# Tracked bomb disposal robot

**Who and why**
- Our disposal teams work in buses, aircraft and stairwells. They need a small remote-driven tracked robot with an arm, a gripper and cameras.
- We build and repair our own field equipment, so our mechanics must be able to open an arm joint on the robot with hand tools.
- 40 a year.

**Size and mass**
- Stowed: at most 1,000 mm long, 500 mm wide and 600 mm high.
- 64 kg, carried by two people.

**Driving**
- 7 km/h on level ground.
- Stairs of 40 degrees with 180 mm risers.

**Handling**
- Lift 8 kg at full stretch straight ahead, standing on level ground.
- Reach 1,400 mm above the floor and 1,000 mm ahead of the tracks.
- Swing the arm 100 degrees to each side.
- Grip things 200 mm wide, and turn a cap round and round without letting go.
- Instead of a load, aim and fire our recoilless disruptor: barrel 32 mm, up to 4 kg.

**Seeing and control**
- Views ahead, astern, of the jaws and along the disruptor, and a zoom view all round.
- Control by radio, or by cable where radio must stay silent.

**Safety**
- A stop button on the robot ends all motion and firing, but leaves the pictures on.
- No single command may fire the disruptor.
- Arm and tracks hold their place when power fails.

**Power**
- 24 V, from two of our stock sealed 12 V 8 Ah blocks, 151 x 65 x 94 mm each.
- 2 hours of mixed work. A charged pack goes in without tools.

**Environment**
- Rain, mud and road dust.

**Maker**
- Our workshop has machine tools, welding, sheet-metal and electronics benches. Outside firms cast, forge, mould, print, cut gears, harden and coat.

---

## Eight kilograms, 1.25 m out

The upper arm is 415 mm long, the forearm 485 and the claw 390 to its tips. The load hangs 1,250 mm from the shoulder. I estimate the links at 4.5, 5 and 3 kg, so the shoulder needs (8 × 1.25 + 4.5 × 0.21 + 5 × 0.66 + 3 × 1.05) × 9.81 = 171 N m.

The turret stands 260 mm ahead of the middle axle. On the middle axle, the reach ahead of the tracks would fall from 1,116 to 856 mm. The price is stability: load and arm tip the robot about its front axle with some 163 N m, against an estimated 188.

On stairs I reckon with 70 kg: 70 × 9.81 × sin 40° = 441 N. At the belt's 111 mm radius that is 24.5 N m for each track.

## Layout choices

| Choice | Taken | Rejected, and why |
|---|---|---|
| Tracks | 600 mm flat run over three wheels a side | Short tracks with flippers: stair noses lie 280 mm apart, so a 400 mm run spans only 1.4 of them, and flippers add drives outside the hull |
| Joint drives | Worm, with its motor lying along the link | Motor on the joint's axis: 136 to 150 mm long, across a link 50 mm wide |
| Stowed claw | Folds back beside the forearm, 65 mm off its middle | Claw in line: the robot would be about 1,130 mm long |
| Hull | Folded 4 mm sheet, welded | Sand-cast tub: 6 mm walls would weigh half as much again |

## One worm set for four joints

Turret, shoulder, elbow and wrist share a 30-tooth wheel of 60.2 mm pitch diameter, 42.1 mm from its worm. At 210 N m the teeth carry 210 / 0.0301 = 7.0 kN. The hourglass worm spreads this over four teeth. Flank pressure is estimated at 840 MPa against 1,050 for aluminium bronze, still to be tested. At the shoulder's current limit of 330 N m it would just reach that, so unless the test shows room, this limit must come down.

At the 330 N m current limit, worm thrust is 11 kN. With some 5 kN of radial load beside it, a taper bearing sees 0.5 × 5 + 0.9 × 11 = 12.4 kN, against 14.6 kN static. The shoulder shaft's 21 mm hexagon with its 12 mm bore then sees 330,000 / 1,624 = 203 MPa of shear.

A greased worm of 4.8° lead can creep, so shoulder, elbow and wrist motors have brakes. The turret's motor has an output lock against back-driving instead: across a 10° slope at most 30 / 30 = 1 N m reaches it, of the 8.5 N m that it is rated for. The elbow's braked motor is 18 mm longer, and would leave its plug no room before the radio modem.

| Axis | Needs, N m | Gear motor gives, N m | Rated / peak, N m |
|---|---|---|---|
| Shoulder | 171 | 25 × 30 × 0.47 = 352 | 210 / 330 |
| Elbow | 96 | 15 × 30 × 0.47 = 211 | 119 / 175 |
| Wrist | 32 | 211 | 75 / 119 |
| Turret, 10° cross slope | 171 × sin 10° = 30 | 8.5 × 30 × 0.47 = 120 | 60 / 90 |
| Roll, load 100 mm off axis | 8 | 4.5 × 56/18 × 0.94 = 13 | 12 / 17 |
| Each track, stairs | 24.5 | 12.5 × 18/15 × 0.94 = 14 | 14 / 36 |
| Pan | bearing friction | 0.7 × 30/18 × 0.94 = 1.1 | 1 / 1.5 |
| Tilt, 0.5 kg 50 mm off axis | 0.25 | 0.7 | 0.7 / 1 |

Stairs therefore use the traction motors' overload, about 31 A each plus what the tracks' own friction takes. The motors are rated for 17.5 A and the controller for 32 A; how long both bear this must be worked out before release.

## Tracks that stay on

Chains drive the rear wheels. At 36 N m a chain pulls 36 / 0.0274 = 1.3 kN. This bends the motor brackets, so they are 4 mm steel. Teeth inside the belt lie in notches of the rear tyres. Fifteen guides on each track straddle the tyres, and skids 24 mm above the lower run keep a stair nose from pushing it up further. Draw bolts through the nose tension the tracks.

## A claw that holds without power

Each finger is a parallelogram, so the jaws stay parallel up to 250 mm. A screw pulls a nut with 4,300 N. Levers of 22.5 mm and fingers of 161 mm turn this into 4,300 / 2 × 22.5 / 161 = 300 N at each jaw, or 280 N when nearly shut. The 2 mm lead locks itself, as its efficiency of 0.34 is under half. A slip ring feeds the grip motor, so the claw rolls endlessly.

## Materials and processes

| Pieces | Material | Process, and what it asks |
|---|---|---|
| Hull, battery drawer, electronics tray, skids, covers | aluminium 5052-H32 | Laser, folding, welding; the rim is faced and grooved after welding |
| Deck | aluminium 6061-T6 | Laser, drilled in a jig |
| Arm halves, turret case, worm blocks, wrist, posts, cheeks, tool mount, boxes, mast, head | aluminium 6061-T6 | Mostly milled; links split along the middle, so pockets face the cutter |
| Turntable, axle housings, wheel hubs, handle | aluminium 6061-T6 | Turned; holes and hexagons on the mill |
| Palm, fingers, jaws; pan spigot | aluminium 7075-T6 | Milled; turned and hobbed |
| Joint shafts, spindles, pinions, grip screw | 42CrMo4 | Turned; hexagons milled on end, gear teeth hobbed |
| Worms; wheels | 16MnCr5; bronze CuAl10 | Turned, hardened, lapped; hobbed |
| Grip nut, tilt trunnion | phosphor bronze | Milled; turned |
| Axles; slew shim | stainless 303; 304 | Turned; laser |
| Motor brackets; track guides | S355; S235 | Laser, folded |
| Wheel halves, 480 a year | PA6-GF30 | Injection moulded; draft, and walls of mostly 4 mm |
| Tracks, 80 a year | natural rubber | Pressed onto a cured aramid cord belt |
| Rails, bumpers, arm rest; pack cover | acetal; phenolic | Milled or turned |
| Gaskets, pads | EPDM, foam | Laser |
| Boards | FR4 | Etched, placed |

Motors, bearings, tyres, chains, cord belts, cameras, radios, traction controller, switches and fasteners are bought.

## Wires through moving joints

The turret turns 120° each way, so a free 560 mm coil under it suffices: its 1.5 turns open or close by a third of a turn. The harness then curls round the shoulder shaft and the left elbow hub, and enters the claw through the hollow wrist shaft. Pan has a slip ring. The shoulder's curl is tight for coax, at an estimated 11 to 12 mm radius: it must pass a flexing test before release, or the left post's cup must grow.

The stop button drops the motor contactor and cuts the traction enable, pan, tilt and arming supply. Firing needs the key and consent from two processors.

## Assembly and service

The hull is welded, machined and coated. Axle groups, motors, chains, wheels and tracks follow, then the electronics tray. Arm, turret and mast are built on the deck, which closes the hull. The battery drawer slides in last, from the rear.

For service, the right post, the right cheek and the upper arm's right half come off by their screws. Drives and harness stay in the left half.

The claw's housing is pressed onto the wrist shaft and traps the forearm's left half. So the right half opens the wrist: once the right cheek and the cable hood are off and the plugs behind the forearm's cover are parted, it slides off its bearing, away from the claw. The shaft's end stands 24 mm into it. The claw's wires let it come 226 − 140 = 86 mm away, as they lie in a curl under the shaft; the curl is laid again behind the wrist cover.

## Check against the brief

| Target | Verdict |
|---|---|
| 1,000 × 500 × 600 mm stowed | Met: 873 × 444 × about 540, aerial swung down |
| 64 kg | Missed: estimated 70 kg; for two bearers the hull still needs grips, as only the battery door has a handle |
| 7 km/h | Met: 20.1 rad/s × 0.111 m = 8.0 km/h |
| Stairs | To be tested: 24.5 N m is within the 36 N m peak, but for how long is open, and the axles lie 134 mm high before a 180 mm riser; if the lugs can't climb it, the front wheels must go higher |
| 8 kg at full stretch | Missed: joint torques suffice, but tipping has little to spare, 163 N m against 188; beyond 0.9 m, 8 kg needs a front foot |
| Reach 1,400 up, 1,000 ahead | Met: 1,620 and 1,116 mm |
| 100° each side | Met: 120°; with 8 kg, sideways reach is held to 0.8 m from the turret |
| 200 mm grip, endless turning | Met: 250 mm |
| Disruptor | Carrying and aiming met: 32 mm clamp, and 4 kg at 0.69 m loads the shoulder less than the payload; firing to be tested |
| Views | Met: five cameras |
| Radio or cable | Met: both transmitters are off on the cable |
| Stop button, safe firing | To be tested on the finished circuits |
| Holding without power | Not shown: the brakes' torques must still be specified, to hold 24.5 × 15/18 = 20.4 N m at each track's gearbox shaft and 171 / 30 = 5.7 N m at the shoulder's motor, less at elbow and wrist; output locks hold turret and roll, and the grip screw locks itself |
| 24 V, 2 hours | To be tested: 192 Wh allows 96 W on average, less at high current |
| Pack without tools | Met: four eye screws |
| Joint opened on the robot | Met: at shoulder, elbow and wrist the link's right half comes off by its screws |
| Rain, mud, dust | To be tested |
| 40 a year | Not shown: only wheels and tracks need moulds, but the workshop's hours for the milled parts must be added up |

Mass and forward stability are the weak spots. The running gear alone makes up an estimated 27 kg, and a long arm stands on a short hull without a front support. With 8 kg, the robot drives only with its reach held to 0.9 m.

Before 8 kg goes out further, a driven foot must come down 130 mm ahead of the front axle: load and arm then tip with 163 − 20.5 × 0.13 × 9.81 = 137 N m, against 188 + 57.5 × 0.13 × 9.81 = 261. Room for it to fold up clear of stair noses is still to be found. Six kilograms and the foot's own weight must come off. Tracks, tyres and guides weigh only an estimated 5.4 + 3.7 + 2.6 = 11.7 kg, so axles, hull and deck must give too; how much each can spare is open, and the tipping sum must be done again.

The model that follows has neither the foot nor the lighter parts yet. The foot holds up its release; the weight must be settled before the first batch.

design.py (build123d, millimetres) builds the pieces and their assembly, and ends with product, the parts list, where each made piece names the folder of its shop programs. Its other words: bodies: what moves as one, the first standing still; joins: how the copies of a body hold; joints: a tree, each at 0 in the pose drawn; stops: copies that meet at the end of a range; loops: pins that close a linkage; couples: gears, screws, belts and cables; order: each copy with the way it comes from, and how far; show: about six seconds of the product at work; along: threaded on before the wire is fixed; yearly: how many are made in a year; spec: the ratings, loads, sizes and flows of such a product; drives: what moves each axis; tools: tool points with their payload; harnesses: wires and cables with their ends, holds and runs, cut to length. Part 1 of 6:

FILE: design.py
"""Tracked bomb disposal robot: six wheels under two lugged tracks, a turret arm with a parallel claw, and a camera mast."""
import math
from contextlib import contextmanager

from build123d import *


PX, NX, PY, NY, PZ, NZ = (1, 0, 0), (-1, 0, 0), (0, 1, 0), (0, -1, 0), (0, 0, 1), (0, 0, -1)
ON_BASE = (Align.CENTER, Align.CENTER, Align.MIN)
SIDES = (1, -1)


def polar(radius, angle, centre=(0, 0)):
    return centre[0] + radius * math.cos(math.radians(angle)), centre[1] + radius * math.sin(math.radians(angle))


def bolt_circle(diameter, count, start=0):
    return [polar(diameter / 2, start + 360 * k / count) for k in range(count)]


def grid(x, y, centre=(0, 0)):
    return [(centre[0] + i * x / 2, centre[1] + j * y / 2) for i in SIDES for j in SIDES]


TURRET_POSE, SHOULDER_POSE, ELBOW_POSE, WRIST_POSE, PAN_POSE, TILT_POSE = 46, 90, -80, -43, -10, 47
OPENING, OPENING_MAX = 80, 250  # between the jaws' teeth

# ---- Fasteners: coarse pitch, ISO 273 clearance hole, and head sizes (diameter, height, key)
# Screws without a lock nut take thread locker; flanges, feet, covers, the halves of the links and screws that pass a wall without a gasket take sealant. Neither is drawn
PITCH = {3: 0.5, 4: 0.7, 5: 0.8, 6: 1, 8: 1.25, 10: 1.5, 12: 1.75, 16: 2}
CLEAR = {3: 3.4, 4: 4.5, 5: 5.5, 6: 6.6, 8: 9, 16: 17}
CAP_HEAD = {3: (5.5, 3, 2.5), 4: (7, 4, 3), 5: (8.5, 5, 4), 6: (10, 6, 5), 8: (13, 8, 6)}
BUTTON_HEAD = {3: (5.7, 1.65, 2), 4: (7.6, 2.2, 2.5), 5: (9.5, 2.75, 3), 6: (10.5, 3.3, 4), 8: (14, 4.4, 5)}
HEX_HEAD = {6: (10, 4), 8: (13, 5.3), 16: (24, 10)}
LOCK_NUT = {6: (10, 5.2, 7), 12: (18, 10.8, 14.4)}
GLAND_THREAD, LAMP_THREAD = (12, 1.5), (16, 1)  # fine threads of glands, sockets, lamps and switches
SINK = 2.24  # ISO 10642 head over thread diameter
LEAD_IN, BEARING_FIT, PIN_FIT = 0.5, 0.012, 0.02  # journals m5 and seats N6, for bearings of clearance C3; dowel holes are reamed under size
SLIDING_FIT = 0.03  # the play of what goes on and comes off by hand

# ---- Running gear. Along an axle, sizes count from the robot's middle plane.
AXLE_PITCH, TRACK_X, TRACK_W = 300, 182, 76
TYRE_R, TYRE_W, DRIVE_TYRE_W, TYRE_NOTCHES, TYRE_RIB = 108, 62, 66, 11, 8
TREAD_SQUEEZE, BEAD_SQUEEZE = 0.4, 0.7  # the first comes of the track's tension, the second carries the torque
BELT_T, LUG_H, LUG_ROOT, LUG_TOP, LUGS = 9, 17, 40, 20, 30
COG_H, COG_ROOT, COG_TOP, COG_FROM, COG_FULL = 6, 24, 20, 21, 29  # drive teeth on the left and right inner edge of the belt in turn, for the rear tyre's notches
CORD_T, CORD_W, CORD_SEAT, CORD_BOND = 7, 36, 0.5, 0.04  # the cured cord belt; how deep it lies in the core of the mould; its coat of bonding agent
AXLE_Z = TYRE_R + BELT_T + LUG_H
GUIDE_W, GUIDE_T, GUIDE_SPAN, GUIDE_H, GUIDE_SUNK, GUIDE_SCREWS = 22, 3, 75, 54, 3.5, 46
GUIDE_BUSH_D, GUIDE_BUSH_L = 7.1, 8  # clinched M5 standoffs: the screws seat on them and squeeze the belt by 0.5
RIM_D, RIM_LIP_D, RIM_HALF, RIM_WALL, HUB_D, HUB_HALF, RIM_BOLTS = 140, 156, 27, 4, 50, 18, bolt_circle(108, 5)
HUB_HEX, HUB_CORNERS, HUB_NOSE_D = 42, 45, 31
RIB_TOP, RIB_ROOT_R = HUB_HALF - 2, 1.5
GATE_AT, GATE_WELL_D, GATE_SUNK = (HUB_D / 2 + 9, 0), 10, 0.8  # the sprue's vestige lies in a well of the joint face
AXLE_D, AXLE_COLLAR_D, AXLE_THREAD, AXLE_END, KEY_W, KEY_SUNK, KEYWAY_TOP = 20, 25, 12, 222, 6, 3.5, 12.8  # DIN 6885 key
WHEEL_KEY, SPROCKET_KEY, CLIP_GROOVE_D, CLIP_GROOVE_W = 32, 20, 19, 1.3  # DIN 471 groove
HUB_BORE = AXLE_D + 0.02
AXLE_SHOULDER = TRACK_X + HUB_HALF - 0.3  # short of the hub, so that the nut clamps it
HOUSING_IN, HOUSING_OUT, HOUSING_D, HOUSING_FLANGE_D, HOUSING_FLANGE_T = 104, 146, 50, 78, 8
HOUSING_BOLTS = bolt_circle(66, 4, 45)
# Draw bolts through the nose pull the front housings along slots, until each run of track has 250 N
TENSION_TRAVEL, TENSION_BOLTS, TENSION_FLANGE_T, TENSION_FACE = (-5, 9), grid(28, 64, (-6, 0)), 13, 48
AXLE_BEARING_D, AXLE_BEARING_W, OUTER_BEARING, SEAL_W = 42, 12, 126, 7  # bearing 6004
SKID_T, SKID_OUT, SKID_TOP, SKID_LOW, SKID_W, SKID_FOOT_W, SKID_EAR = 4, 203, 106, 50, 74, 122, 160
SKID_BOLTS = [(s * 22, 140) for s in SIDES]

# ---- Chain drive, ISO 606 size 06B
CHAIN_PITCH, ROLLER_D, CHAIN_INSIDE, CHAIN_OUTSIDE, CHAIN_H, TOOTH_W, CHAIN_PIN_D, CHAIN_PIN_L = 9.525, 6.35, 5.72, 10.7, 8.2, 5.3, 3.3, 13.5
AXLE_TEETH, MOTOR_TEETH, SPROCKET_X, SPROCKET_W, MOTOR_REACH = 18, 15, 90, 22, 197.6
CHAIN_X = SPROCKET_X - (SPROCKET_W - TOOTH_W) / 2  # the clip of the connecting link faces outward
SPROCKET_HUB_D, MOTOR_HUB_D = 38, 32
MOTOR_Y = MOTOR_REACH - AXLE_PITCH
GEARBOX_FACE, GEARBOX_W, GEARBOX_BOLTS = 62, 48, [(s * 35, y) for s in SIDES for y in (10, -34)]
BRACKET_T, BRACKET_TOE, PAD_T, PAD_BOLTS = 4, 113, 8, [(105, s * 32) for s in SIDES]

# ---- Hull
HULL_HALF, HULL_T, HULL_BEND, FLOOR_Z, RIM_Z, DECK_Z, DECK_T = 132, 4, 6, 70, 215, 222, 6
TAIL_Y, TAIL_T, TAIL_KNEE_Z, HEEL_Y, CHIN_Y, NOSE_Y, NOSE_KNEE_Z = -380, 8, 100, -340, 300, 375, 112
HULL_IN, DECK_UNDER = HULL_HALF - HULL_T, DECK_Z - DECK_T
GASKET_T, GASKET_SET = 1.2, 1  # a flat gasket's thickness as cut and when screwed down
# The rim is welded from below, then faced and grooved on the hull. The deck lies on its metal, and squeezes a sponge gasket in the groove by over a quarter
RIM_W, RIM_T, RIM_BOLT_EDGE, GROOVE_EDGE, GROOVE_W, GROOVE_DEEP, DECK_GASKET_T = 16, 9, 5, 9, 5.5, 2.9, 4
RIM_REAR, RIM_FRONT = TAIL_Y + TAIL_T, NOSE_Y - HULL_T
DRAW_BOLT_X = HULL_IN - GASKET_SET - TENSION_FLANGE_T / 2
DECK_BOLTS = [*[(s * (HULL_IN - RIM_BOLT_EDGE), y) for s in SIDES for y in (-363, -260, -140, -20, 100, 220, 340)], *[(s * 42, RIM_FRONT - RIM_BOLT_EDGE) for s in SIDES]]
TAIL_BOLTS = [(x, RIM_REAR + RIM_BOLT_EDGE) for x in (-58, 0, 58)]
SIDE_PLUGS = [(-179, 185), (-163, 185)]
VENTS, VENT_THREAD = [(-240, 92), (-345, 190)], (25, 1.5)  # a low and a high one beside the battery, sheltered by each rear wheel, let out its charging gas
BULKHEAD_T, BULKHEAD_Y, BULKHEAD_LIP, TRAY_Z, TRAY_T, TRAY_HALF = 3, (-180, 132), 26, 167, 3, 110
TRAY_BOLT_X, TRAY_BOLT_Y = 9, 19
TRAY_BOLTS = [(s * TRAY_BOLT_X, y) for s in SIDES for y in (BULKHEAD_Y[0] + TRAY_BOLT_Y, BULKHEAD_Y[1] - TRAY_BOLT_Y)]

# ---- Battery drawer
BLOCK_L, BLOCK_W, BLOCK_H, DRAWER_T, DRAWER_Z, DRAWER_END = 151, 65, 94, 1.5, 106, -197  # 12 V 8 Ah blocks
TERMINALS_AT, TERMINAL_SUNK = [(s * 24, BLOCK_L - 20) for s in SIDES], 8
RAIL_Y, RAIL_HALF, RAIL_T, RAIL_BOLTS = -274, 90, 10, [(-8, s * 55) for s in SIDES]
PACK_POST_T, PACK_POST_W, PACK_COVER_T, PACK_ROOF_T, PACK_BOLT_SUNK = 8, 10, 8, 4, 2.5
PACK_PLAY, PACK_PAD = 3.5, (28, 10, 5)  # blocks may be 2 over size; foam pads take up the room ahead of them and over them
PACK_L, PACK_POST_H = BLOCK_L + PACK_PLAY + 2 * PACK_POST_T, BLOCK_H + PACK_PLAY + PACK_ROOF_T - PACK_COVER_T
PACK_POSTS, PACK_TOP_PADS = grid(80, PACK_L - PACK_POST_T), grid(BLOCK_W, BLOCK_L - 16)
HATCH_HALF, HATCH_TOP, MATE_Z, MATE_BOLTS = 69, 210, 140, [(s * 20, 0) for s in SIDES]
PACK_FUSE_Z, PACK_FUSE_H = 160, 16
DOOR_Y, DOOR_T, DOOR_HALF, DOOR_GASKET_T = -382, 6, 122, 3
DOOR_SPACER_D, DOOR_GAP = 14, TAIL_Y - DOOR_Y  # the eye screws seat the door on four spacers, and squeeze its sponge gasket by a third
EYES, EYE_STUD = [(s * 102, z) for s in SIDES for z in (142, 190)], 16
HANDLE_AT, HANDLE_D, HANDLE_HALF, HORN_T = (-425, 264), 25, 66, 8
ROLLER_AT, BUMPER_D, BUMPER_L = (-378, 243), 40, 55

# ---- The worm set that turret, shoulder, elbow and wrist share
# About the wheel's centre: z is the wheel's axis, the worm lies along x at y = CENTRES, its motor toward +x.
# As in a slewing drive, a case-hardened hourglass worm wraps a helical wheel: four teeth bear, each over its whole height.
# The worm is lapped after hardening, the bronze wheel is run in on it, and the pair is packed with EP grease.
# The wheel is of aluminium bronze CuAl10Ni5Fe4.
MODULE, WHEEL_TEETH, WORM_D, FLANK_ANGLE, BACKLASH = 2, 30, 24, 25, 0.16
LEAD_ANGLE = math.degrees(math.asin(MODULE / WORM_D))
WORM_LEAD = math.pi * MODULE / math.cos(math.radians(LEAD_ANGLE))
WHEEL_D = WORM_LEAD * WHEEL_TEETH / math.pi
CENTRES = (WHEEL_D + WORM_D) / 2
WHEEL_FACE, WHEEL_HUB_D, WHEEL_HUB_W, WHEEL_HEX = 20, 36, 27.6, 27
THREAD_HALF, WORM_HALF, WORM_NECK_D, WORM_TIP_D, THROAT_R, TIP_ROOM = 16, 24.5, 21, 29.5, WHEEL_D / 2 - 0.9 * MODULE, 0.5
WORM_JOURNAL_D, WORM_BEARING_D, WORM_BEARING_W = 15, 35, 11.75  # taper roller bearing 30202
WORM_SHIM_T = 0.5  # a pack behind each sliding cup, picked from 0.1 to 0.8: their sum leaves 0.02 to 0.06 of end play, their difference centres the worm on its wheel
BLOCK_SIZE, BLOCK_SPAN, END_BLOCK_T, MOTOR_BLOCK_T, CORNER = 44, 47, 15, 19.5, 3
MOTOR_FACE = WORM_HALF + MOTOR_BLOCK_T
MOTOR_D, MOTOR_PILOT_D, MOTOR_BOLTS, MOTOR_BOLT_SUNK, TANG_W, TANG_L = 42, 26, grid(33, 33), 6.5, 6, 8
JOINT_MOTORS = {"turret": "Joint motor", "shoulder": "Shoulder motor", "elbow": "Braked joint motor", "wrist": "Braked joint motor"}
MOTOR_L = {"Joint motor": 118, "Braked joint motor": 136, "Shoulder motor": 150}
SHAFT_D, SHAFT_HEX, SHAFT_BORE, SHAFT_HALF = 25, 21, 12, 46
SHAFT_END_D, ELBOW_PIN_D = SHAFT_D - SLIDING_FIT - 2 * LEAD_IN, 22
HEX_BOND, HEX_PRESS = 0.06, 0.04  # retaining compound fills the first in the arm's wheels; left post, left cheek and wrist housing are tight by the second
HEX_SLIDE = 0.2  # the right post's play on its hexagon takes up what the two posts differ in height
JOINT_BEARING_D, JOINT_BEARING_W, JOINT_BEARING_Z = 42, 9, 14  # bearing 61905, at the wrist
JOURNAL_D = SHAFT_D + BEARING_FIT
END_PLAY = 0.3  # of the wheel's hub between the flanges of its bushes
BUSH_D, BUSH_FLANGE_D, BUSH_L, BUSH_T, BUSH_Z = 28, 35, 11.5, 1.5, (WHEEL_HUB_W + END_PLAY) / 2  # flanged bushes at shoulder and elbow, where a jolt of 2 g brings 7.4 kN, or 33 MPa
READER_ANGLES, READER_BOLTS, READER_T = {1: -10, -1: 8}, [(39, s * 5) for s in SIDES], 11  # in a right half and in a left one
CABLE_PORT_R, CABLE_PORT_ANGLE, CABLE_PORT_D = 29.4, 215, 9
GREASE_PLUG = (18, 50)

# ---- Turret
TURRET_Y, SHOULDER_Z, TURNTABLE_D, TURNTABLE_TOP = 260, 330, 170, 250
SLEW_BORE, SLEW_D, SLEW_W, SHIM_T = 55, 120, 15, 2  # bolted crossed roller bearing
SLEW_Z = DECK_Z + SHIM_T
SLEW_TOP = SLEW_Z + SLEW_W
SLEW_INNER_BOLTS, SLEW_OUTER_BOLTS = bolt_circle(65, 8, 22.5), bolt_circle(105, 8, 22.5)
SPINDLE_FLANGE_D, SPINDLE_FLANGE_T, SPINDLE_BORE, SPINDLE_MOUTH_R, SPINDLE_BOLTS = 53, 7, 15, 10, bolt_circle(43, 6, 30)
CASE_BOLTS = [(-44, -31), (49, -31), (-45, 62), (0, 63)]
WHEEL_WASHER_T, HANGER_T, HANGER_BOLTS, HANGER_TIE = 3, 3, [(21, -32), (37, -32)], (48, -45, -103)
COIL_AT, COIL_R, COIL_PITCH = (10, TURRET_Y - 12), 56, 17  # the flat spiral of the harness
POST_R, POST_T, LAMP_AT = 38, 47, (-50, 22)
POST_ROOM, POST_SOLE_T, POST_BOLTS, POST_TIE = 28.5, 8, [(s * 16, 38) for s in SIDES], (0, -48, 14)  # a hexagon key reaches the screws through the cover's opening
COVER_T, CUP_HUB_D = 2, 32
POST_COVER_BOLTS = [(s * 32, y) for s in SIDES for y in (-72, -24)] + [(0, 30)]
DUCT_W, DUCT_DEEP, DUCT_COVER_T, DUCT_BOLTS, POST_PORT = 14, 8.5, 1, [(s * 18, s * 24) for s in SIDES], (11, 28)
POST_FOOT = TURNTABLE_TOP + DUCT_COVER_T - SHOULDER_Z
LOCATING_PIN_L, CASE_PINS, SPINDLE_PINS = 12, [(-44, -12), (38, -30)], bolt_circle(43, 2, 60)  # they hold the worm's centre distance
PIN_SLOT_PLAY, PIN_SLOT_DEEP = 1.5, 8  # the case's second pin stands in a slot that points at the first
TURRET_TRAVEL, STOP_PIN_D, STOP_PIN_R = 122, 8, 71  # the controller halts 2 degrees before the pins meet
STOP_PINS = [polar(STOP_PIN_R, s * (TURRET_TRAVEL + 2 * math.degrees(math.asin(STOP_PIN_D / 2 / STOP_PIN_R))) - 90) for s in SIDES]
CUP_D, JOINT_SEAL_D, JOINT_SEAL_SUNK = 70, 73, 1.5  # the room in which the harness curls round a shaft, and the seal round it
CURL_R, CURL_PITCH = 27, 6  # round the left cheek's hub the harness opens and closes like a clock spring

# ---- Arm links: x runs along the link, z across it to the right
UPPER_ARM_L, FOREARM_L, LINK_HALF, LINK_END_R, LINK_WALL, LINK_FLOOR = 415, 485, 25, 38, 4, 21.5
FORK = LINK_HALF + 1
BELLY_SLOPE, LINK_BACK, BELLY = 10, 30, 68
SHOULDER_MESH = Rot(0, 0, -BELLY_SLOPE)
ELBOW_MESH = Pos(UPPER_ARM_L, 0) * Rot(0, 180, 0) * SHOULDER_MESH
WRIST_MESH = Pos(FOREARM_L, 0) * Rot(0, 180, 0)
UPPER_ARM_BOLTS = [(UPPER_ARM_L / 2 + s * x, y) for s in SIDES for x, y in ((148, -28), (58, -24.5))] + [(UPPER_ARM_L / 2, 27)]
LINK_NOSE = WORM_HALF + END_BLOCK_T + LINK_WALL
UPPER_ARM_PLUGS, NOSE_PLUGS = [(70, 12), (76, 40), (UPPER_ARM_L - 76, 40)], [(-LINK_NOSE, y, -13) for y in (33, 53)]
BACK_KNEE, BACK_HEEL, BACK_BUFFER_X, WAIST_R = (110, -LINK_BACK), (-LINK_END_R - 1, -LINK_END_R - 3), 54, 100
BACK_SLOPE = math.degrees(math.atan2(BACK_KNEE[1] - BACK_HEEL[1], BACK_KNEE[0] - BACK_HEEL[0]))
FOREARM_ROOT, FOREARM_ROOT_LOW, FOREARM_ROOT_TOP, HUMP_X, HUMP = 105, 7, 44, 305, 74
FOREARM_BOLTS = [(250, -4.5), (298, 66.5), (450, -28), (434, 68)]
FOREARM_PLUGS, FOREARM_BUFFER_X, FOREARM_CHIN = [(403, -12), (431, -12)], 416, (FOREARM_L + LINK_NOSE - 4, -LINK_END_R - 5)
CHIN_SLOPE = math.degrees(math.atan2(FOREARM_CHIN[1] - FOREARM_ROOT_LOW, FOREARM_CHIN[0] - FOREARM_ROOT))
ACCESS_ENDS, ACCESS_R, ACCESS_LAP = [(281, 25), (350, 25)], 15, 8
PLUG_PAIR = 282, 12, -9
ACCESS_BOLTS = [(x, y + s * (ACCESS_R + ACCESS_LAP / 2)) for x, y in ACCESS_ENDS for s in SIDES]
HUB_CAP_D, HUB_CAP_T, HUB_CAP_BOLTS = 60, 8, bolt_circle(53, 3, 30)
CHEEK_R, CHEEK_T, CHEEK_TIP, CHEEK_TIP_R, CHEEK_FLOOR = 42, 22, (166, 28), 14, 3
CHEEK_BOLTS, CHEEK_PORT = [(113, 13), (113, 32), (165, 28)], (138, 24)
CHEEK_COVER_BOLTS = [polar(33, 120), polar(33, 235), (68, 38), (72, -14.5), (152, 38)]
HOOD_X, HOOD_BOLTS, HOOD_PORT = 150, [(-6, s * 12) for s in SIDES], (30, 0, 11)
HOOD_SLOPE = math.degrees(math.atan2(HUMP - FOREARM_ROOT_TOP, HUMP_X - FOREARM_ROOT))
HOOD = Pos(FOREARM_ROOT, FOREARM_ROOT_TOP) * Rot(0, 0, HOOD_SLOPE) * Pos(HOOD_X - FOREARM_ROOT + 12, 0) * Rot(-90, 0, 0)
BOX_X, BOX_Y, BOX_T, BOX_WALL, BOX_LID_T = (312, 418), (-32, 102), 40, 4, 3
BOX_GASKET_T, BOX_GASKET_SET, SIGHT_WINDOW_D = 3, 2, 22
BOX_LID_Z = BOX_T + BOX_GASKET_SET
BOX_BOLTS = [(330, -12), (372, -17), (330, 69), (356, 69)]
BOX_LID_BOLTS = [(x, y) for x in (BOX_X[0] + 4.5, BOX_X[1] - 4.5) for y in (BOX_Y[0] + 4.5, BOX_Y[1] - 4.5)]
BOX_PORT_Z, BOX_PLUG_Y, BOX_GLAND_Y, LASER_Y, FIRING_SOCKET_AT, SIGHT_AT = 28, 82, 8, (-17, 36), (376, -6), (387, 68)
TOOL_PIVOT, TOOL_PLATE_T, TOOL_BORE, TOOL_BOLTS, TOOL_PIN, TOOL_PIN_D = (212, 24), 12, 32, grid(16, 30), (250, 24), 8
TOOL_CLAMP_AT, TOOL_LIFT, TOOL_EAR, TOOL_EAR_HALF = (276, 24), 64, 34, 10  # the barrel passes 15 over the firing box

# ---- Wrist and claw: x is the roll axis, from the wrist's axis
CLAW_OFFSET, CLAW_L, WRIST_HALF, WRIST_TOP, WRIST_LOW, WRIST_FLOOR = 65, 390, 31, 38, -53, 20  # folded back, the claw passes outside the forearm's cover and the left cheek
WRIST_WALL_X, WRIST_FACE, CAP_FACE = 82, 91, 111
CAP_BOLTS = [(y, s * 24.5) for y in (30, -46.5) for s in SIDES]
WRIST_COVER_BOLTS = [(86.5, 20), (86.5, -22), polar(34, 115), polar(34, 215)]
CLAW_CAMERA_AT = (44, -6)
ROLL_TEETH, PINION_TEETH, ROLL_GEAR_X, SPUR_BACKLASH = 56, 18, (94, 101), 0.08  # module 1
ROLL_CENTRES = (ROLL_TEETH + PINION_TEETH) / 2
ROLL_JOURNAL_D, ROLL_BEARING_D, TAIL_JOURNAL_D, TAIL_BEARING_D, ROLL_BEARING_W = 40, 52, 35, 47, 7  # bearings 61808 and 61807
TAIL_WALL_X, TAIL_WALL_LOW, WRIST_WELL = (58, 67), -28, 27  # the rear bearing stands 42 behind the front one
SPINDLE_TAIL_X = TAIL_WALL_X[1] - ROLL_BEARING_W - 1
CAP_PINS, CAP_PIN_D = [(-25, 26.5), (32.5, -14.5)], 5  # they hold both bearings in line
GRIP_MOTOR_D, ROLL_MOTOR_D, CLAW_MOTOR_L, CLAW_MOTOR_HEX, GRIP_MOTOR_X = 26, 24, 64, 6, 104
ROLL_MOTOR_BOLTS, GRIP_MOTOR_BOLTS, PALM_BOLTS = [(0, s * 18) for s in SIDES], bolt_circle(19, 2, 45), grid(9, 31.6)
SLIP_RING_D, SLIP_RING_L, SLIP_RING_X = 12.5, 14, 24
PALM_X, PALM_FLOOR, FINGER_T, FINGER_END, JAW_HALF, PIN_D = 114, 126, 15, 11, 12, 6
GRIP_SCREW_D, GRIP_LEAD, NUT_HALF = 10, 2, 12
COLLAR_D, COLLAR_T, THRUST_T, NEEDLE_D, NEEDLE_T = 23, 3, 1.5, 24, 4  # needle thrust bearing AXK 1024 with its washers
FINGER_PIVOT, FINGER_REACH, LINK_OFFSET, LEVER_L, LEVER_TIP_D = (152, 36), (159, -23), (-8, 19), 22.5, 12
JAW_PAD_T, JAW_TOOTH, JAW_L = 3, 5, CLAW_L - FINGER_PIVOT[0] - FINGER_REACH[0]
JAW_FACE = JAW_TOOTH - FINGER_PIVOT[1] - FINGER_REACH[1]

# ---- Mast
MAST_AT, MAST_D, MAST_BORE, MAST_TOP_D = (-100, -330), 35, 29, 28
SOCKET_HALF, SOCKET_DEEP, SOCKET_TOP, FOLD_Z, FOOT_HALF, MAST_BOLTS = 31.5, 25, 381, 335, 20, grid(24, 32, (6, 0))
LOWER_TUBE, UPPER_TUBE, MAST_SLIDE, MAST_PORT_Z, MAST_LOCK_Z = (358, 550), (430, 643), (-30, 60), 610, 351
MAST_COLLAR_D, MAST_COLLAR_HALF, MAST_EAR_Y, PERCH_Z, PERCH_T, PERCH_CAMERA_Y, PERCH_AERIAL_Y = 45, 20, -31, 512, 8, -56, 68
MAST_KEY_Z, PERCH_TIE_Y = LOWER_TUBE[1] + MAST_COLLAR_HALF / 2, 40
MAST_DRAIN_AT, MAST_DRAIN_D = (0, 11), 6  # rain that enters by the collar's slits leaves through the foot
MAST_DIMPLES = (596, 623)  # seats for the set screws of accessories

# ---- Camera head, from its underside on the mast's axis
HEAD_Z, HEAD_X, HEAD_HALF, HEAD_H, HEAD_LID_T, TILT_Z, HEAD_PORT_Z, HEAD_PORT_D = 645, (-72, 48), 22, 44, 4, 119, 30, 8
PAN_TEETH, PAN_BEARING_D, PAN_BEARING_W, PAN_FLOOR, PAN_GEAR_Z = 30, 32, 7, 16, (17, 24)  # bearings 6804
PAN_CENTRES = (PAN_TEETH + PINION_TEETH) / 2
HEAD_MOTOR_T, HEAD_MOTOR_BOLTS = 16, [(-16.5, s * 7) for s in SIDES]
HEAD_LID_BOLTS, HEAD_BOLT_SUNK, HEAD_REAR_BOLTS = [(x, s * 17.5) for x in (-34, 26) for s in SIDES], 18, [(x, -HEAD_HALF, 8) for x in (-45, -22, 1)]
TOWER_X, TOWER_WALL, STAY_X = (-70, -40), 6, (36, 46)
TOWER_BOLTS, STAY_BOLTS = [(-56, s * 13.5) for s in SIDES], [(41, s * 9) for s in SIDES]
TOWER_COVER_BOLTS, TOWER_CAP_D = [(s * 18, z) for s in SIDES for z in (72, TILT_Z)], 28
ZOOM_CASE_L, ZOOM_CASE_H, ZOOM_CASE_W, ZOOM_WALL, ZOOM_CORNER, ZOOM_END_T, ZOOM_PLUG_L = 120, 55, 70, 3, 6, 4, 8
ZOOM_X = (TOWER_X[1] + STAY_X[0]) / 2
ZOOM_BOLTS, ZOOM_LAMPS, WINDOW_D, TRUNNION_D = [(-18, 0), (30, 0)], [(s * 25.5, 0) for s in SIDES], 32, 12
TILT_HEX = CLAW_MOTOR_HEX + 0.1  # goes over any motor's shaft; retaining compound fills the play, as in the pinions
TILT_PIN_D, TILT_PIN_L, TILT_PIN_R, TILT_PIN_PROUD = 3, 6, 17, 2.5  # stops the tilt on a ledge of the tower

# ---- Fittings on the deck
CAMERA_L, CAMERA_W, CAMERA_H, CAMERA_BOLTS = 44, 42, 34, [(s * 14, 0) for s in SIDES]
FRONT_CAMERA = Pos(-86, 337) * Rot(0, 0, 90)
SPEAKER_AT, MICROPHONE_AT = (86, 340), (-52, -300)
SWITCH_BOX_AT, SWITCH_BOX_L, SWITCH_BOX_W, SWITCH_BOX_H = (34, -268), 116, 70, 44
SWITCH_BOX_BOLTS = grid(SWITCH_BOX_L - 11, SWITCH_BOX_W - 11)
SWITCH_X = (-36, -4, 22)
BOX_SOCKETS, BREATHER_AT = [(x, -SWITCH_BOX_W / 2, 16) for x in (-18, 10)], (SWITCH_BOX_L / 2, 0, 22)  # plugs lie astern, clear of the tracks
SENDER_AT, SENDER_HALF, SENDER_PORT_D, SENDER_BOLTS = (0, 52), (40, 42), 30, [(s * 30, 0) for s in SIDES]
REST_AT, REST_D, REST_H = (0, -77), 30, 49
AERIAL_AT, AERIAL_POST_HALF, AERIAL_PIVOT_Z, AERIAL_ARM_L, AERIAL_LEAN, WHIP_LEAN = (114, -312), 12, 344, 88, 12, 21
AERIAL_BOLTS = [(-7, s * 10) for s in SIDES]
GLANDS = {"mast": (-46, -262), "rear camera": (-44, -338), "video aerial": (-16, -330), "data aerial": (80, -332)}
DECK_TIES = {"deck middle": (-58, 10), "deck left": (-70, 150), "deck front": (-76, 290), "deck nose": (0, 340), "deck centre": (14, -30), "deck back": (8, -170),
             "deck right": (102, -110), "deck corner": (98, -250), "deck rear": (-84, -240), "deck mast": (-62, -200), "hatch": (50, -186), "turret": (-8, 84)}

# ---- Electronics on the tray
BOARD_T, STANDOFF_L, CLINCH_SEAT, FUSE_PEG = 1.6, 8, 4.2, (-12, 29)
BOARDS = {"Control board": ((-62, -106), 92, 136), "Drive board": ((-62, 48), 92, 156), "Power board": ((62, -122), 92, 104)}
CONTROLLER_AT, CONTROLLER_BOLTS = (66, -18), grid(70, 66)
TIE_W, TIE_H, GROMMET_D = 12, 4, 10
MODEM_AT, MODEM_BOLTS = (70, 58), [(0, s * 23) for s in SIDES]


# ================================================================ Sketch and feature helpers
def level(points, z):
    return [(p[0], p[1], z) for p in points]


def spot(frame, *point):
    """A point of a frame, in the frame's parent."""
    return tuple((frame * Pos(*point)).position)


def heading(frame, way):
    return tuple(Vector(spot(frame, *way)) - frame.position)


def outline(*corners):
    """A flat shape through corners (x, y), or (x, y, radius) where they are rounded."""
    with BuildSketch() as shape:
        Polygon(*[c[:2] for c in corners], align=None)
        for corner in corners:
            if len(corner) > 2:
                fillet(shape.vertices().sort_by_distance((*corner[:2], 0))[0], corner[2])
    return shape.sketch


def panel(x0, x1, y0, y1, radius=0):
    return outline(*[(x, y, radius)[:3 if radius else 2] for x, y in ((x0, y0), (x1, y0), (x1, y1), (x0, y1))])


def discs(diameter, *centres):
    with BuildSketch() as shape:
        with Locations(*(centres or [(0, 0)])):
            Circle(diameter / 2)
    return shape.sketch


def teardrop(a, radius_a, b, radius_b):
    """Two circles and the tangents between them."""
    along = math.degrees(math.atan2(b[1] - a[1], b[0] - a[0]))
    flare = math.degrees(math.acos((radius_a - radius_b) / math.dist(a, b)))
    a1, a2, b1, b2 = [polar(r, along + s * flare, c) for c, r in ((a, radius_a), (b, radius_b)) for s in SIDES]
    with BuildSketch() as shape:
        with BuildLine():
            ThreePointArc(a1, polar(-radius_a, along, a), a2)
            Line(a2, b2)
            ThreePointArc(b2, polar(radius_b, along, b), b1)
            Line(b1, a1)
        make_face()
    return shape.sketch


def hexagon(flats):
    with BuildSketch() as shape:
        RegularPolygon(flats / 2, 6, major_radius=False)
    return shape.sketch


def merged(*shapes, less=(), tips=0, roots=0):
    """The shapes as one, less others. tips rounds its sharp outer corners, roots its sharp inner ones."""
    with BuildSketch() as whole:
        for shape in shapes:
            add(shape)
        for shape in less:
            add(shape, mode=Mode.SUBTRACT)
        for corner in [Vector(v) for v in whole.vertices()] if tips or roots else []:
            arms = [e.tangent_at(end) * (1 - 2 * end) for e in whole.edges() for end in (0, 1) if (e.position_at(end) - corner).length < 1e-4]
            between = arms[0] + arms[1]
            if between.length > 0.3:
                radius = tips if any(f.is_inside(corner + between.normalized() * 0.05) for f in whole.faces()) else roots
                if radius:
                    fillet(whole.vertices().sort_by_distance(corner)[0], radius)
    return whole.sketch


def pad(shape, start, end, plane=Plane.XY, mode=Mode.ADD):
    """Extrudes a flat shape between two heights over a plane."""
    extrude(plane.offset(min(start, end)) * shape, amount=abs(end - start), dir=plane.z_dir, mode=mode)


def pocket(shape, start, end, plane=Plane.XY):
    pad(shape, start, end, plane, Mode.SUBTRACT)


def half_section(*corners):
    """The half section of a round piece through corners (diameter, z), or (diameter, z, chamfer)."""
    points = [Vector(c[0] / 2, c[1]) for c in corners]
    broken = []
    for k, corner in enumerate(corners):
        near = (points[k - 1], points[(k + 1) % len(points)])
        broken += [points[k] + (n - points[k]).normalized() * corner[2] for n in near] if len(corner) > 2 else [points[k]]
    return Plane.XZ * outline(*[(p.X, p.Y) for p in broken])


def boss(mouths, way, diameter, length, mode=Mode.ADD):
    with Locations(*[Plane(origin=m, z_dir=way).location for m in mouths]):
        Cylinder(diameter / 2, length, align=ON_BASE, mode=mode)


def drill(mouths, way, diameter, depth):
    boss(mouths, way, diameter, depth, Mode.SUBTRACT)


def countersink(mouths, way, diameter, hole):
    with Locations(*[Plane(origin=m, z_dir=way).location for m in mouths]):
        Cone(diameter / 2, hole / 2, (diameter - hole) / 2, align=ON_BASE, mode=Mode.SUBTRACT)


def seat(mouths, way, diameter, depth):
    """The bore for a bearing, with a lead-in."""
    bore = diameter - BEARING_FIT
    drill(mouths, way, bore, depth)
    countersink(mouths, way, bore + 2 * LEAD_IN, bore)


def tooth_angle(radius, module, teeth, backlash, helix, flank):
    """Half the angle that an involute tooth spans at a radius."""
    slant = math.cos(math.radians(helix))
    pitch, pressure = module * teeth / 2 / slant, math.atan(math.tan(math.radians(flank)) / slant)
    roll = math.acos(min(pitch * math.cos(pressure) / radius, 1))
    return math.degrees(math.pi / 2 / teeth - backlash / 2 / pitch + math.tan(pressure) - pressure - math.tan(roll) + roll)


def gear_outline(module, teeth, backlash, helix=0, flank=20):
    """Involute teeth, square to the axis; a tooth points along +x."""
    pitch = module * teeth / 2 / math.cos(math.radians(helix))
    base, root, tip = pitch * math.cos(math.radians(flank)), pitch - 1.25 * module, pitch + module

    def half(radius):
        return tooth_angle(radius, module, teeth, backlash, helix, flank)

    foot = max(base, root + 0.3 * module)
    toe = half(foot) + math.degrees(0.15 * module / root)
    with BuildSketch() as gear:
        with BuildLine():
            for k in range(teeth):
                a = 360 * k / teeth
                for s in SIDES:
                    Line(polar(root, a + s * toe), polar(foot, a + s * half(foot)))
                    ThreePointArc(*[polar(r, a + s * half(r)) for r in (foot, pitch, tip)])
                ThreePointArc(*[polar(tip, a + s * half(tip)) for s in (-1, 0, 1)])
                Line(polar(root, a + toe), polar(root, a + 360 / teeth - toe))
        make_face()
    return gear.sketch


# ================================================================ Hull
def belly_line(inset):
    """The hull's underside from tail to nose (y, z, bend radius), inset from the outer skin."""
    corners = [Vector(c) for c in ((TAIL_Y, TAIL_KNEE_Z), (HEEL_Y, FLOOR_Z), (CHIN_Y, FLOOR_Z), (NOSE_Y, NOSE_KNEE_Z), (NOSE_Y, RIM_Z))]
    inward = [(b - a).normalized().rotate(Axis.Z, 90) for a, b in zip(corners, corners[1:])]
    corners[0] += (corners[1] - corners[0]).normalized() * HULL_T * inward[0].Y / inward[0].X  # ends under the rear wall
    points = [c + (m + n) * (inset / (1 + m.dot(n))) for c, m, n in zip(corners, inward[:1] + inward, inward + inward[-1:])]
    return [(p.X, p.Y, HULL_BEND + HULL_T - inset)[:3 if 0 < k < 4 else 2] for k, p in enumerate(points)]


def make_hull_belly():
    with BuildPart() as belly:
        pad(outline(*belly_line(0), *belly_line(HULL_T)[::-1]), -HULL_IN, HULL_IN, Plane.YZ)
        drill([(s * DRAW_BOLT_X, NOSE_Y, AXLE_Z) for s in SIDES], NY, CLEAR[6], HULL_T)
    return belly.part


def make_hull_side():
    axles = [(k * AXLE_PITCH, AXLE_Z) for k in (-1, 0)]
    with BuildPart() as side:
        pad(outline((TAIL_Y, RIM_Z), (TAIL_Y, TAIL_KNEE_Z), *belly_line(0)[1:]), 0, HULL_T)
        drill(level(axles, 0), PZ, HOUSING_D + 0.3, HULL_T)
        drill([(y + u, z + v, 0) for y, z in axles for u, v in HOUSING_BOLTS], PZ, CLEAR[5], HULL_T)
        for (u, v), width in [((0, 0), HOUSING_D + 0.3)] + [(bolt, CLEAR[6]) for bolt in TENSION_BOLTS]:
            pocket(Pos(AXLE_PITCH + u, AXLE_Z + v) * teardrop((TENSION_TRAVEL[0], 0), width / 2, (TENSION_TRAVEL[1], 0), width / 2), 0, HULL_T)
        drill([(s * AXLE_PITCH / 2 + y, z, 0) for s in SIDES for y, z in SKID_BOLTS], PZ, 4, HULL_T)
        drill(level(SIDE_PLUGS, 0), PZ, 6, HULL_T)
        drill(level(VENTS, 0), PZ, VENT_THREAD[0], HULL_T)
    return side.part


def make_rear_wall():
    with BuildPart() as wall:
        pad(panel(-HULL_IN, HULL_IN, TAIL_KNEE_Z, RIM_Z), 0, TAIL_T)
        pocket(panel(-HATCH_HALF, HATCH_HALF, DRAWER_Z - 0.3, HATCH_TOP, 3), 0, TAIL_T)
        drill(level(EYES, 0), PZ, 6, TAIL_T)
    return wall.part


def rim_line(inset):
    """Runs round the rim, so far from its outer edge."""
    return panel(inset - HULL_IN, HULL_IN - inset, RIM_REAR + inset, RIM_FRONT - inset, RIM_W + 6 - inset)


def rim_groove(room=0):
    return merged(rim_line(GROOVE_EDGE + room), less=[rim_line(GROOVE_EDGE + GROOVE_W - room)])


def make_hull_rim():
    """A closed frame; its rear bar is relieved for the battery drawer."""
    with BuildPart() as rim:
        pad(merged(panel(-HULL_IN, HULL_IN, RIM_REAR, RIM_FRONT), less=[rim_line(RIM_W)]), 0, RIM_T)
        pocket(rim_groove(), RIM_T - GROOVE_DEEP, RIM_T)
        pocket(panel(-HATCH_HALF, HATCH_HALF, RIM_REAR, RIM_REAR + RIM_W), 0, HATCH_TOP - DECK_UNDER + RIM_T)
        drill(level(DECK_BOLTS + TAIL_BOLTS, 0), PZ, 5, RIM_T)
    return rim.part


def make_bulkhead():
    """Stands on the floor between the chains; its lip carries the electronics tray."""
    t, floor, neck, sill = BULKHEAD_T, FLOOR_Z + HULL_T, 64, 96
    with BuildPart() as bulkhead:
        pad(outline((0, floor), (t, floor), (t, TRAY_Z - t, 4), (BULKHEAD_LIP, TRAY_Z - t), (BULKHEAD_LIP, TRAY_Z), (0, TRAY_Z, 4 + t)), -HULL_IN, HULL_IN, Plane.YZ)
        for s in SIDES:
            pocket(outline((s * neck, sill, 8), (s * HULL_HALF, sill), (s * HULL_HALF, RIM_Z), (s * neck, RIM_Z)), -BULKHEAD_LIP, 0, Plane.XZ)
        pocket(panel(-14, 14, MATE_Z - 8, MATE_Z + 8, 2), -t, 0, Plane.XZ)
        drill([(x, 0, MATE_Z) for x, _ in MATE_BOLTS], PY, 3, t)
        drill([(s * TRAY_BOLT_X, TRAY_BOLT_Y, TRAY_Z) for s in SIDES], NZ, 3, t)
    return bulkhead.part


def make_motor_pad():
    with BuildPart() as plate:
        pad(panel(72, 117, -42, 42, 5), 0, PAD_T)
        drill(level(PAD_BOLTS, 0), PZ, 6, PAD_T)
    return plate.part


def make_motor_bracket():
    """About the motor's shaft; the slots in its foot tension the chain."""
    t, foot, face = BRACKET_T, FLOOR_Z + HULL_T + PAD_T - AXLE_Z, GEARBOX_FACE
    with BuildPart() as bracket:
        pad(outline((face, 28), (face, foot, 4 + t), (BRACKET_TOE, foot), (BRACKET_TOE, foot + t), (face + t, foot + t, 4), (face + t, 28)), -44, 44, Plane.XZ)
        drill([(face, 0, 0)], PX, 36.3, t)
        drill([(face, y, z) for y, z in GEARBOX_BOLTS], PX, CLEAR[6], t)
        for x, y in PAD_BOLTS:
            pocket(teardrop((x, y - 4), CLEAR[6] / 2, (x, y + 4), CLEAR[6] / 2), foot, foot + t)
    return bracket.part


def make_deck_gasket():
    with BuildPart() as gasket:
        pad(rim_groove(0.25), 0, DECK_GASKET_T)
    return gasket.part


def make_skid():
    """Keeps a stair's nose from pushing the track up between two wheels."""
    t, flare = SKID_T, SKID_TOP - 10
    with BuildPart() as skid:
        pad(outline((HULL_HALF, SKID_EAR), (HULL_HALF, SKID_TOP - t, 4 + t), (SKID_OUT - t, SKID_TOP - t, 4), (SKID_OUT - t, SKID_LOW), (SKID_OUT, SKID_LOW),
                    (SKID_OUT, SKID_TOP, 4 + t), (HULL_HALF + t, SKID_TOP, 4), (HULL_HALF + t, SKID_EAR)), -SKID_FOOT_W / 2, SKID_FOOT_W / 2, Plane.XZ)
        edge = [(SKID_FOOT_W / 2, SKID_LOW, 3), (SKID_W / 2, flare), (SKID_W / 2, SKID_EAR, 8)]
        pad(outline(*edge, *[(-c[0], *c[1:]) for c in edge[::-1]]), HULL_HALF, SKID_OUT, Plane.YZ, Mode.INTERSECT)
        drill([(HULL_HALF, y, z) for y, z in SKID_BOLTS], PX, CLEAR[4], t)
    return skid.part


def make_skid_gusset():
    with BuildPart() as gusset:
        pad(outline((6, 0), (52, 0), (52, 4), (4, 48), (0, 48), (0, 6)), -SKID_T / 2, SKID_T / 2)
    return gusset.part


# ================================================================ Battery drawer
def make_battery_door():
    with BuildPart() as door:
        pad(panel(-DOOR_HALF, DOOR_HALF, TAIL_KNEE_Z + 1, DECK_UNDER, 6), 0, DOOR_T)
        drill(level(EYES, 0), PZ, CLEAR[6], DOOR_T)
    return door.part


def make_door_gasket():
    with BuildPart() as gasket:
        pad(panel(-DOOR_HALF, DOOR_HALF, TAIL_KNEE_Z + 1, RIM_Z, 6), 0, DOOR_GASKET_T)
        pocket(panel(-HATCH_HALF - 2, HATCH_HALF + 2, DRAWER_Z - 2, HATCH_TOP, 3), 0, DOOR_GASKET_T)
        drill(level(EYES, 0), PZ, DOOR_SPACER_D + 1, DOOR_GASKET_T)
    return gasket.part


def make_battery_tray():
    t, half, wall, length = DRAWER_T, BLOCK_W + 2, 55, DRAWER_END - DOOR_Y
    with BuildPart() as tray:
        pad(outline((-half - t, wall), (-half - t, 0, 2 * t), (half + t, 0, 2 * t), (half + t, wall), (half, wall), (half, t, t), (-half, t, t), (-half, wall)), 0, 8 - length, Plane.XZ)
        pad(outline((length - 8, 0), (length, 0, 2 * t), (length, wall - 7), (length - t, wall - 7), (length - t, t, t), (length - 8, t)), -30, 30, Plane.YZ)
        pocket(panel(-14, 14, MATE_Z - DRAWER_Z - 8, MATE_Z - DRAWER_Z + 8, 2), -length, t - length, Plane.XZ)
        drill([(x, length, MATE_Z - DRAWER_Z) for x, _ in MATE_BOLTS], NY, CLINCH_SEAT, t)
    return tray.part


def make_rail_bearer():
    """Stands across the floor under both rails."""
    half, height = HATCH_HALF + 3, DRAWER_Z - RAIL_T - FLOOR_Z - HULL_T
    edge = [(half, 0), (half, height), (half - 20, height), (half - 30, 8, 6)]
    with BuildPart() as bearer:
        pad(outline(*edge, *[(-c[0], *c[1:]) for c in edge[::-1]]), -PAD_T / 2, PAD_T / 2)
        drill([(s * (HATCH_HALF + RAIL_BOLTS[0][0]), height, 0) for s in SIDES], NY, 4, 15)
    return bearer.part


def make_drawer_rail():
    """The tray slides on z = 0 and along the lip at x = 0. Bed and lip have a lead-in at both ends, so that it fits either side."""
    ramp, lip = RAIL_HALF - 10, RAIL_HALF - 28
    with BuildPart() as rail:
        pad(outline((-RAIL_HALF, -RAIL_T), (RAIL_HALF, -RAIL_T), (RAIL_HALF, -3), (ramp, 0), (-ramp, 0), (-RAIL_HALF, -3)), -15, 3, Plane.YZ)
        pad(outline((3, -lip), (3, lip), (2, lip), (0, lip - 12), (0, 12 - lip), (2, -lip)), 0, 7)
        drill(level(RAIL_BOLTS, 0), NZ, CLEAR[4], RAIL_T)
        drill(level(RAIL_BOLTS, 0), NZ, 8, RAIL_T / 2)
    return rail.part


def make_pack_post():
    """Four of these stand before and behind the blocks, and carry the cover."""
    with BuildPart() as post:
        pad(panel(-PACK_POST_W / 2, PACK_POST_W / 2, 0, PACK_POST_H), -PACK_POST_T / 2, PACK_POST_T / 2)
        drill([(0, PACK_POST_H, 0)], NY, 4, 12)
    return post.part

def make_pack_cover():
    """Holds the blocks down and roofs their terminals. It runs close under the hatch's top, so that the drawer can't tip on its way."""
    with BuildPart() as cover:
        pad(panel(-BLOCK_W, BLOCK_W, -PACK_L / 2, PACK_L / 2, 4), 0, PACK_COVER_T)
        pocket(panel(-BLOCK_W, BLOCK_W, PACK_POST_T - PACK_L / 2, PACK_L / 2 - PACK_POST_T), 0, PACK_COVER_T - PACK_ROOF_T)
        drill(level(PACK_POSTS, 0), PZ, CLEAR[4], PACK_COVER_T)
        for x, y in PACK_POSTS:
            pocket(teardrop((x, y), 4.2, (x, 1.2 * y), 4.2), PACK_COVER_T - PACK_BOLT_SUNK, PACK_COVER_T)
    return cover.part


def make_pack_pad():
    length, width, thickness = PACK_PAD
    with BuildPart() as foam:
        pad(panel(-length / 2, length / 2, -width / 2, width / 2, 1), 0, thickness)
    return foam.part


def make_handle_horn():
    back = DOOR_Y - DOOR_T
    with BuildPart() as horn:
        web = outline((back, 168), (back, DECK_Z + 6), ROLLER_AT, (-402, 250), HANDLE_AT, (HANDLE_AT[0] - 11, HANDLE_AT[1]), (-428, 205, 60), (-400, 168, 10))
        pad(merged(web, discs(28, HANDLE_AT, ROLLER_AT)), -HORN_T / 2, HORN_T / 2)
        drill([(*HANDLE_AT, -HORN_T / 2)], PZ, CLEAR[8], HORN_T)
        drill([(*ROLLER_AT, -HORN_T / 2)], PZ, 8, HORN_T)
    return horn.part


def make_handle():
    with BuildPart() as handle:
        revolve(half_section((0, -HANDLE_HALF), (HANDLE_D, -HANDLE_HALF, 1), (HANDLE_D, HANDLE_HALF, 1), (0, HANDLE_HALF)), Axis.Z)
        for s in SIDES:
            drill([(0, 0, s * HANDLE_HALF)], (0, 0, -s), 8, 18)
    return handle.part


def make_tail_bumper():
    with BuildPart() as bumper:
        revolve(half_section((CLEAR[8], 0), (BUMPER_D, 0, 1.5), (BUMPER_D, BUMPER_L, 3), (20, BUMPER_L), (20, BUMPER_L - 5), (CLEAR[8], BUMPER_L - 5)), Axis.Z)
    return bumper.part


# ================================================================ Axles, wheels and tracks
def make_axle_housing():
    flange, inner, bore = HULL_IN - HOUSING_FLANGE_T, HOUSING_IN + AXLE_BEARING_W, AXLE_BEARING_D - BEARING_FIT
    with BuildPart() as housing:
        revolve(half_section((bore, HOUSING_IN, LEAD_IN), (HOUSING_D, HOUSING_IN, LEAD_IN), (HOUSING_D, flange), (HOUSING_FLANGE_D, flange, LEAD_IN),
                             (HOUSING_FLANGE_D, HULL_IN), (HOUSING_D, HULL_IN), (HOUSING_D, HOUSING_OUT, 1), (bore, HOUSING_OUT, LEAD_IN),
                             (bore, OUTER_BEARING), (36, OUTER_BEARING), (36, inner), (bore, inner)), Axis.Z)
        drill(level(HOUSING_BOLTS, HULL_IN), NZ, 5, HOUSING_FLANGE_T)
    return housing.part


def tension_flange():
    """Covers the hull's slots at both ends of its travel; x points to the nose."""
    edge = [(-42, 39, 5), (24, 39, 6), (TENSION_FACE, 25.5, 4)]
    return outline(*edge, *[(x, -y, r) for x, y, r in edge[::-1]])


def make_tension_housing():
    face = HULL_IN - GASKET_SET
    with BuildPart() as housing:
        pad(discs(HOUSING_D), HOUSING_IN, HOUSING_OUT)
        pad(tension_flange(), face - TENSION_FLANGE_T, face)
        drill([(0, 0, HOUSING_IN)], PZ, 36, HOUSING_OUT - HOUSING_IN)
        seat([(0, 0, HOUSING_IN)], PZ, AXLE_BEARING_D, AXLE_BEARING_W)
        seat([(0, 0, HOUSING_OUT)], NZ, AXLE_BEARING_D, HOUSING_OUT - OUTER_BEARING)
        drill(level(TENSION_BOLTS, face), NZ, 6, TENSION_FLANGE_T)
        drill([(TENSION_FACE, 0, DRAW_BOLT_X)], NX, 6, 28)
    return housing.part


def make_tension_gasket():
    return flat_gasket(tension_flange(), discs(HOUSING_D + 0.4), discs(CLEAR[6], *TENSION_BOLTS))


def key_outline(length, middle=0):
    return teardrop((0, middle - (length - KEY_W) / 2), KEY_W / 2, (0, middle + (length - KEY_W) / 2), KEY_W / 2)


def stub_axle(start, keys):
    groove, collar, hub, nut = HOUSING_IN - CLIP_GROOVE_W, OUTER_BEARING + AXLE_BEARING_W, TRACK_X - HUB_HALF, AXLE_SHOULDER
    with BuildPart() as axle:
        revolve(half_section((0, start), (AXLE_D, start, 1), (AXLE_D, groove), (CLIP_GROOVE_D, groove), (CLIP_GROOVE_D, HOUSING_IN), (AXLE_D + BEARING_FIT, HOUSING_IN),
                             (AXLE_D + BEARING_FIT, collar), (AXLE_COLLAR_D, collar, LEAD_IN), (AXLE_COLLAR_D, hub), (AXLE_D, hub), (AXLE_D, nut, 1),
                             (9.4, nut), (9.4, nut + 3), (AXLE_THREAD, nut + 3), (AXLE_THREAD, AXLE_END, 1), (0, AXLE_END)), Axis.Z)
        for length, middle in keys:
            pocket(key_outline(length, middle), AXLE_D / 2 - KEY_SUNK, AXLE_D, Plane.YZ)
    return axle.part


def make_drive_axle():
    return stub_axle(SPROCKET_X - SPROCKET_W / 2 - 1, [(WHEEL_KEY, TRACK_X), (SPROCKET_KEY, SPROCKET_X)])


def make_idler_axle():
    return stub_axle(HOUSING_IN - 4.5, [(WHEEL_KEY, TRACK_X)])


def make_wheel_hub():
    """Takes the key, and passes the torque to both wheel halves on a hexagon that they shut in."""
    shoulder = HUB_HALF - RIM_WALL - 0.05
    side = [(HUB_CORNERS, shoulder), (HUB_NOSE_D, shoulder), (HUB_NOSE_D, HUB_HALF, LEAD_IN), (HUB_BORE, HUB_HALF)]
    with BuildPart() as hub:
        revolve(half_section(*side, *[(c[0], -c[1], *c[2:]) for c in side[::-1]]), Axis.Z)
        mill_hexagon(HUB_HEX - 0.1, -shoulder, shoulder)
        pocket(panel(0, KEYWAY_TOP, -KEY_W / 2, KEY_W / 2), -HUB_HALF, HUB_HALF)
    return hub.part


def make_wheel_half():
    """Two of these clamp a tyre and a hub. Moulded along z with walls of 4."""
    w, lip, draft = RIM_WALL, RIM_HALF - RIM_WALL, 0.8
    socket = hexagon(HUB_HEX + 0.28) & discs(HUB_CORNERS + 0.38)
    with BuildPart() as half:
        section = ((HUB_NOSE_D + 0.55, 0), (RIM_D - draft, 0), (RIM_D, lip), (RIM_LIP_D, lip), (RIM_LIP_D - 0.2, RIM_HALF, 2), (RIM_D - 2 * w, RIM_HALF, 4),
                   (RIM_D - 2 * w - draft, w, w / 2), (HUB_D + draft, w, w / 2), (HUB_D, HUB_HALF, 1.5), (HUB_NOSE_D + 0.2, HUB_HALF))
        revolve(Plane.XZ * outline(*[(diameter / 2, *rest) for diameter, *rest in section]), Axis.Z)
        for k in range(len(RIM_BOLTS)):
            across = Plane.YZ.rotated((0, 0, (k + 0.5) * 360 / len(RIM_BOLTS)))
            pad(outline((-1.8, w - 1), (1.8, w - 1), (1.4, RIB_TOP), (-1.4, RIB_TOP)), HUB_D / 2 - 1, RIM_D / 2 - w + 1, across)
        flanks = half.faces().filter_by(GeomType.PLANE).filter_by(Axis.Z, reverse=True)
        fillet(flanks.edges().filter_by_position(Axis.Z, 0, RIB_TOP - 1), RIB_ROOT_R)
        drill(level(RIM_BOLTS, 0), PZ, CLEAR[6], w)
        countersink([(*GATE_AT, 0)], PZ, GATE_WELL_D, GATE_WELL_D - 2 * GATE_SUNK)
        extrude(socket, HUB_HALF - w, taper=0.55, mode=Mode.SUBTRACT)
    return half.part


def track_station(lugs):
    """The place so many lug pitches round the belt's inner face from its rear end: x along it, y outward."""
    radius = TYRE_R + BELT_T / 2
    bow, run = math.pi * radius, 2 * AXLE_PITCH
    far, s = divmod((lugs * 2 * (bow + run) / LUGS + bow / 2) % (2 * (bow + run)), bow + run)
    return Rot(0, 0, 180 * far) * Pos(-AXLE_PITCH, 0) * Rot(0, 0, 180 - math.degrees(min(s, bow) / radius)) * Pos(max(s - bow, 0), TYRE_R)


GUIDE_STATIONS = [track_station(k) for k in range(0, LUGS, 2)]
COG_STATIONS = [(SIDES[k % 2], track_station(k + 0.5)) for k in range(LUGS)]


def cog_outline():
    return outline((-COG_ROOT / 2, 1), (-COG_TOP / 2, -COG_H), (COG_TOP / 2, -COG_H), (COG_ROOT / 2, 1))


def guide_recesses():
    return [station * panel(-GUIDE_W / 2 - 0.3, GUIDE_W / 2 + 0.3, -2, GUIDE_SUNK) for station in GUIDE_STATIONS]


def make_track_cord(coat=0):
    """A cured belt whose cords lie over its cross grooves. It is stretched into a seat round the mould's core, whose ribs fill the grooves, so the rubber can't move it."""
    inner_face = teardrop((-AXLE_PITCH, 0), TYRE_R, (AXLE_PITCH, 0), TYRE_R)
    with BuildPart() as cord:
        with BuildSketch():
            SlotCenterToCenter(2 * AXLE_PITCH, 2 * (TYRE_R - CORD_SEAT + CORD_T + coat))
            SlotCenterToCenter(2 * AXLE_PITCH, 2 * (TYRE_R - CORD_SEAT), mode=Mode.SUBTRACT)
            add(guide_recesses(), mode=Mode.SUBTRACT)
            add([inner_face & station * panel(-COG_ROOT / 2, COG_ROOT / 2, -COG_H, 1) for _, station in COG_STATIONS], mode=Mode.SUBTRACT)  # flush beside each drive tooth
        extrude(amount=CORD_W / 2 + coat, both=True)
    return cord.part


def make_track():
    """Cured onto its cord belt. The drive teeth slope away from the shoulders of the ribbed tyres."""
    with BuildPart() as cog:
        pad(cog_outline(), 0, TRACK_W / 2)
        pocket(outline((1, 0), (-COG_H, 0), (-COG_H, COG_FULL), (1, COG_FROM - 1)), -COG_ROOT, COG_ROOT, Plane.YZ)
    lug = outline((-LUG_ROOT / 2 - 1.5, BELT_T - 3), (LUG_ROOT / 2 + 1.5, BELT_T - 3), (LUG_TOP / 2, BELT_T + LUG_H, 3), (-LUG_TOP / 2, BELT_T + LUG_H, 3))
    with BuildPart() as track:
        with BuildSketch():
            SlotCenterToCenter(2 * AXLE_PITCH, 2 * (TYRE_R + BELT_T))
            add([track_station(k + 0.5) * lug for k in range(LUGS)])
            SlotCenterToCenter(2 * AXLE_PITCH, 2 * TYRE_R, mode=Mode.SUBTRACT)
            add(guide_recesses(), mode=Mode.SUBTRACT)
        extrude(amount=TRACK_W / 2, both=True)
        add([station * Rot(0, 90 - 90 * side, 0) * cog.part for side, station in COG_STATIONS])
        add(make_track_cord(CORD_BOND), mode=Mode.SUBTRACT)
        with Locations(*[station * Pos(0, 0, s * GUIDE_SCREWS / 2) * Rot(-90, 0, 0) for station in GUIDE_STATIONS for s in SIDES]):
            Cylinder(GUIDE_BUSH_D / 2 + 0.2, BELT_T + 1, align=ON_BASE, mode=Mode.SUBTRACT)
    return track.part


def make_track_guide():
    """A clip across the belt whose two slotted fingers straddle the tyres."""
    t, half = GUIDE_T, GUIDE_SPAN / 2
    with BuildPart() as guide:
        pad(outline((-GUIDE_H, -half), (0, -half, 2 * t), (0, half, 2 * t), (-GUIDE_H, half), (-GUIDE_H, half - t), (-t, half - t, t), (-t, t - half, t), (-GUIDE_H, t - half)),
            -GUIDE_W / 2, GUIDE_W / 2, Plane.YZ)
        pad(outline((-GUIDE_W / 2, 0), (-GUIDE_W / 2, -GUIDE_H, 9), (GUIDE_W / 2, -GUIDE_H, 9), (GUIDE_W / 2, 0)), -half, half, mode=Mode.INTERSECT)
        pocket(teardrop((0, -19), 4.5, (0, 11 - GUIDE_H), 4.5), -half, half)
        drill([(0, 0, s * GUIDE_SCREWS / 2) for s in SIDES], NY, GUIDE_BUSH_D, t)
    return guide.part
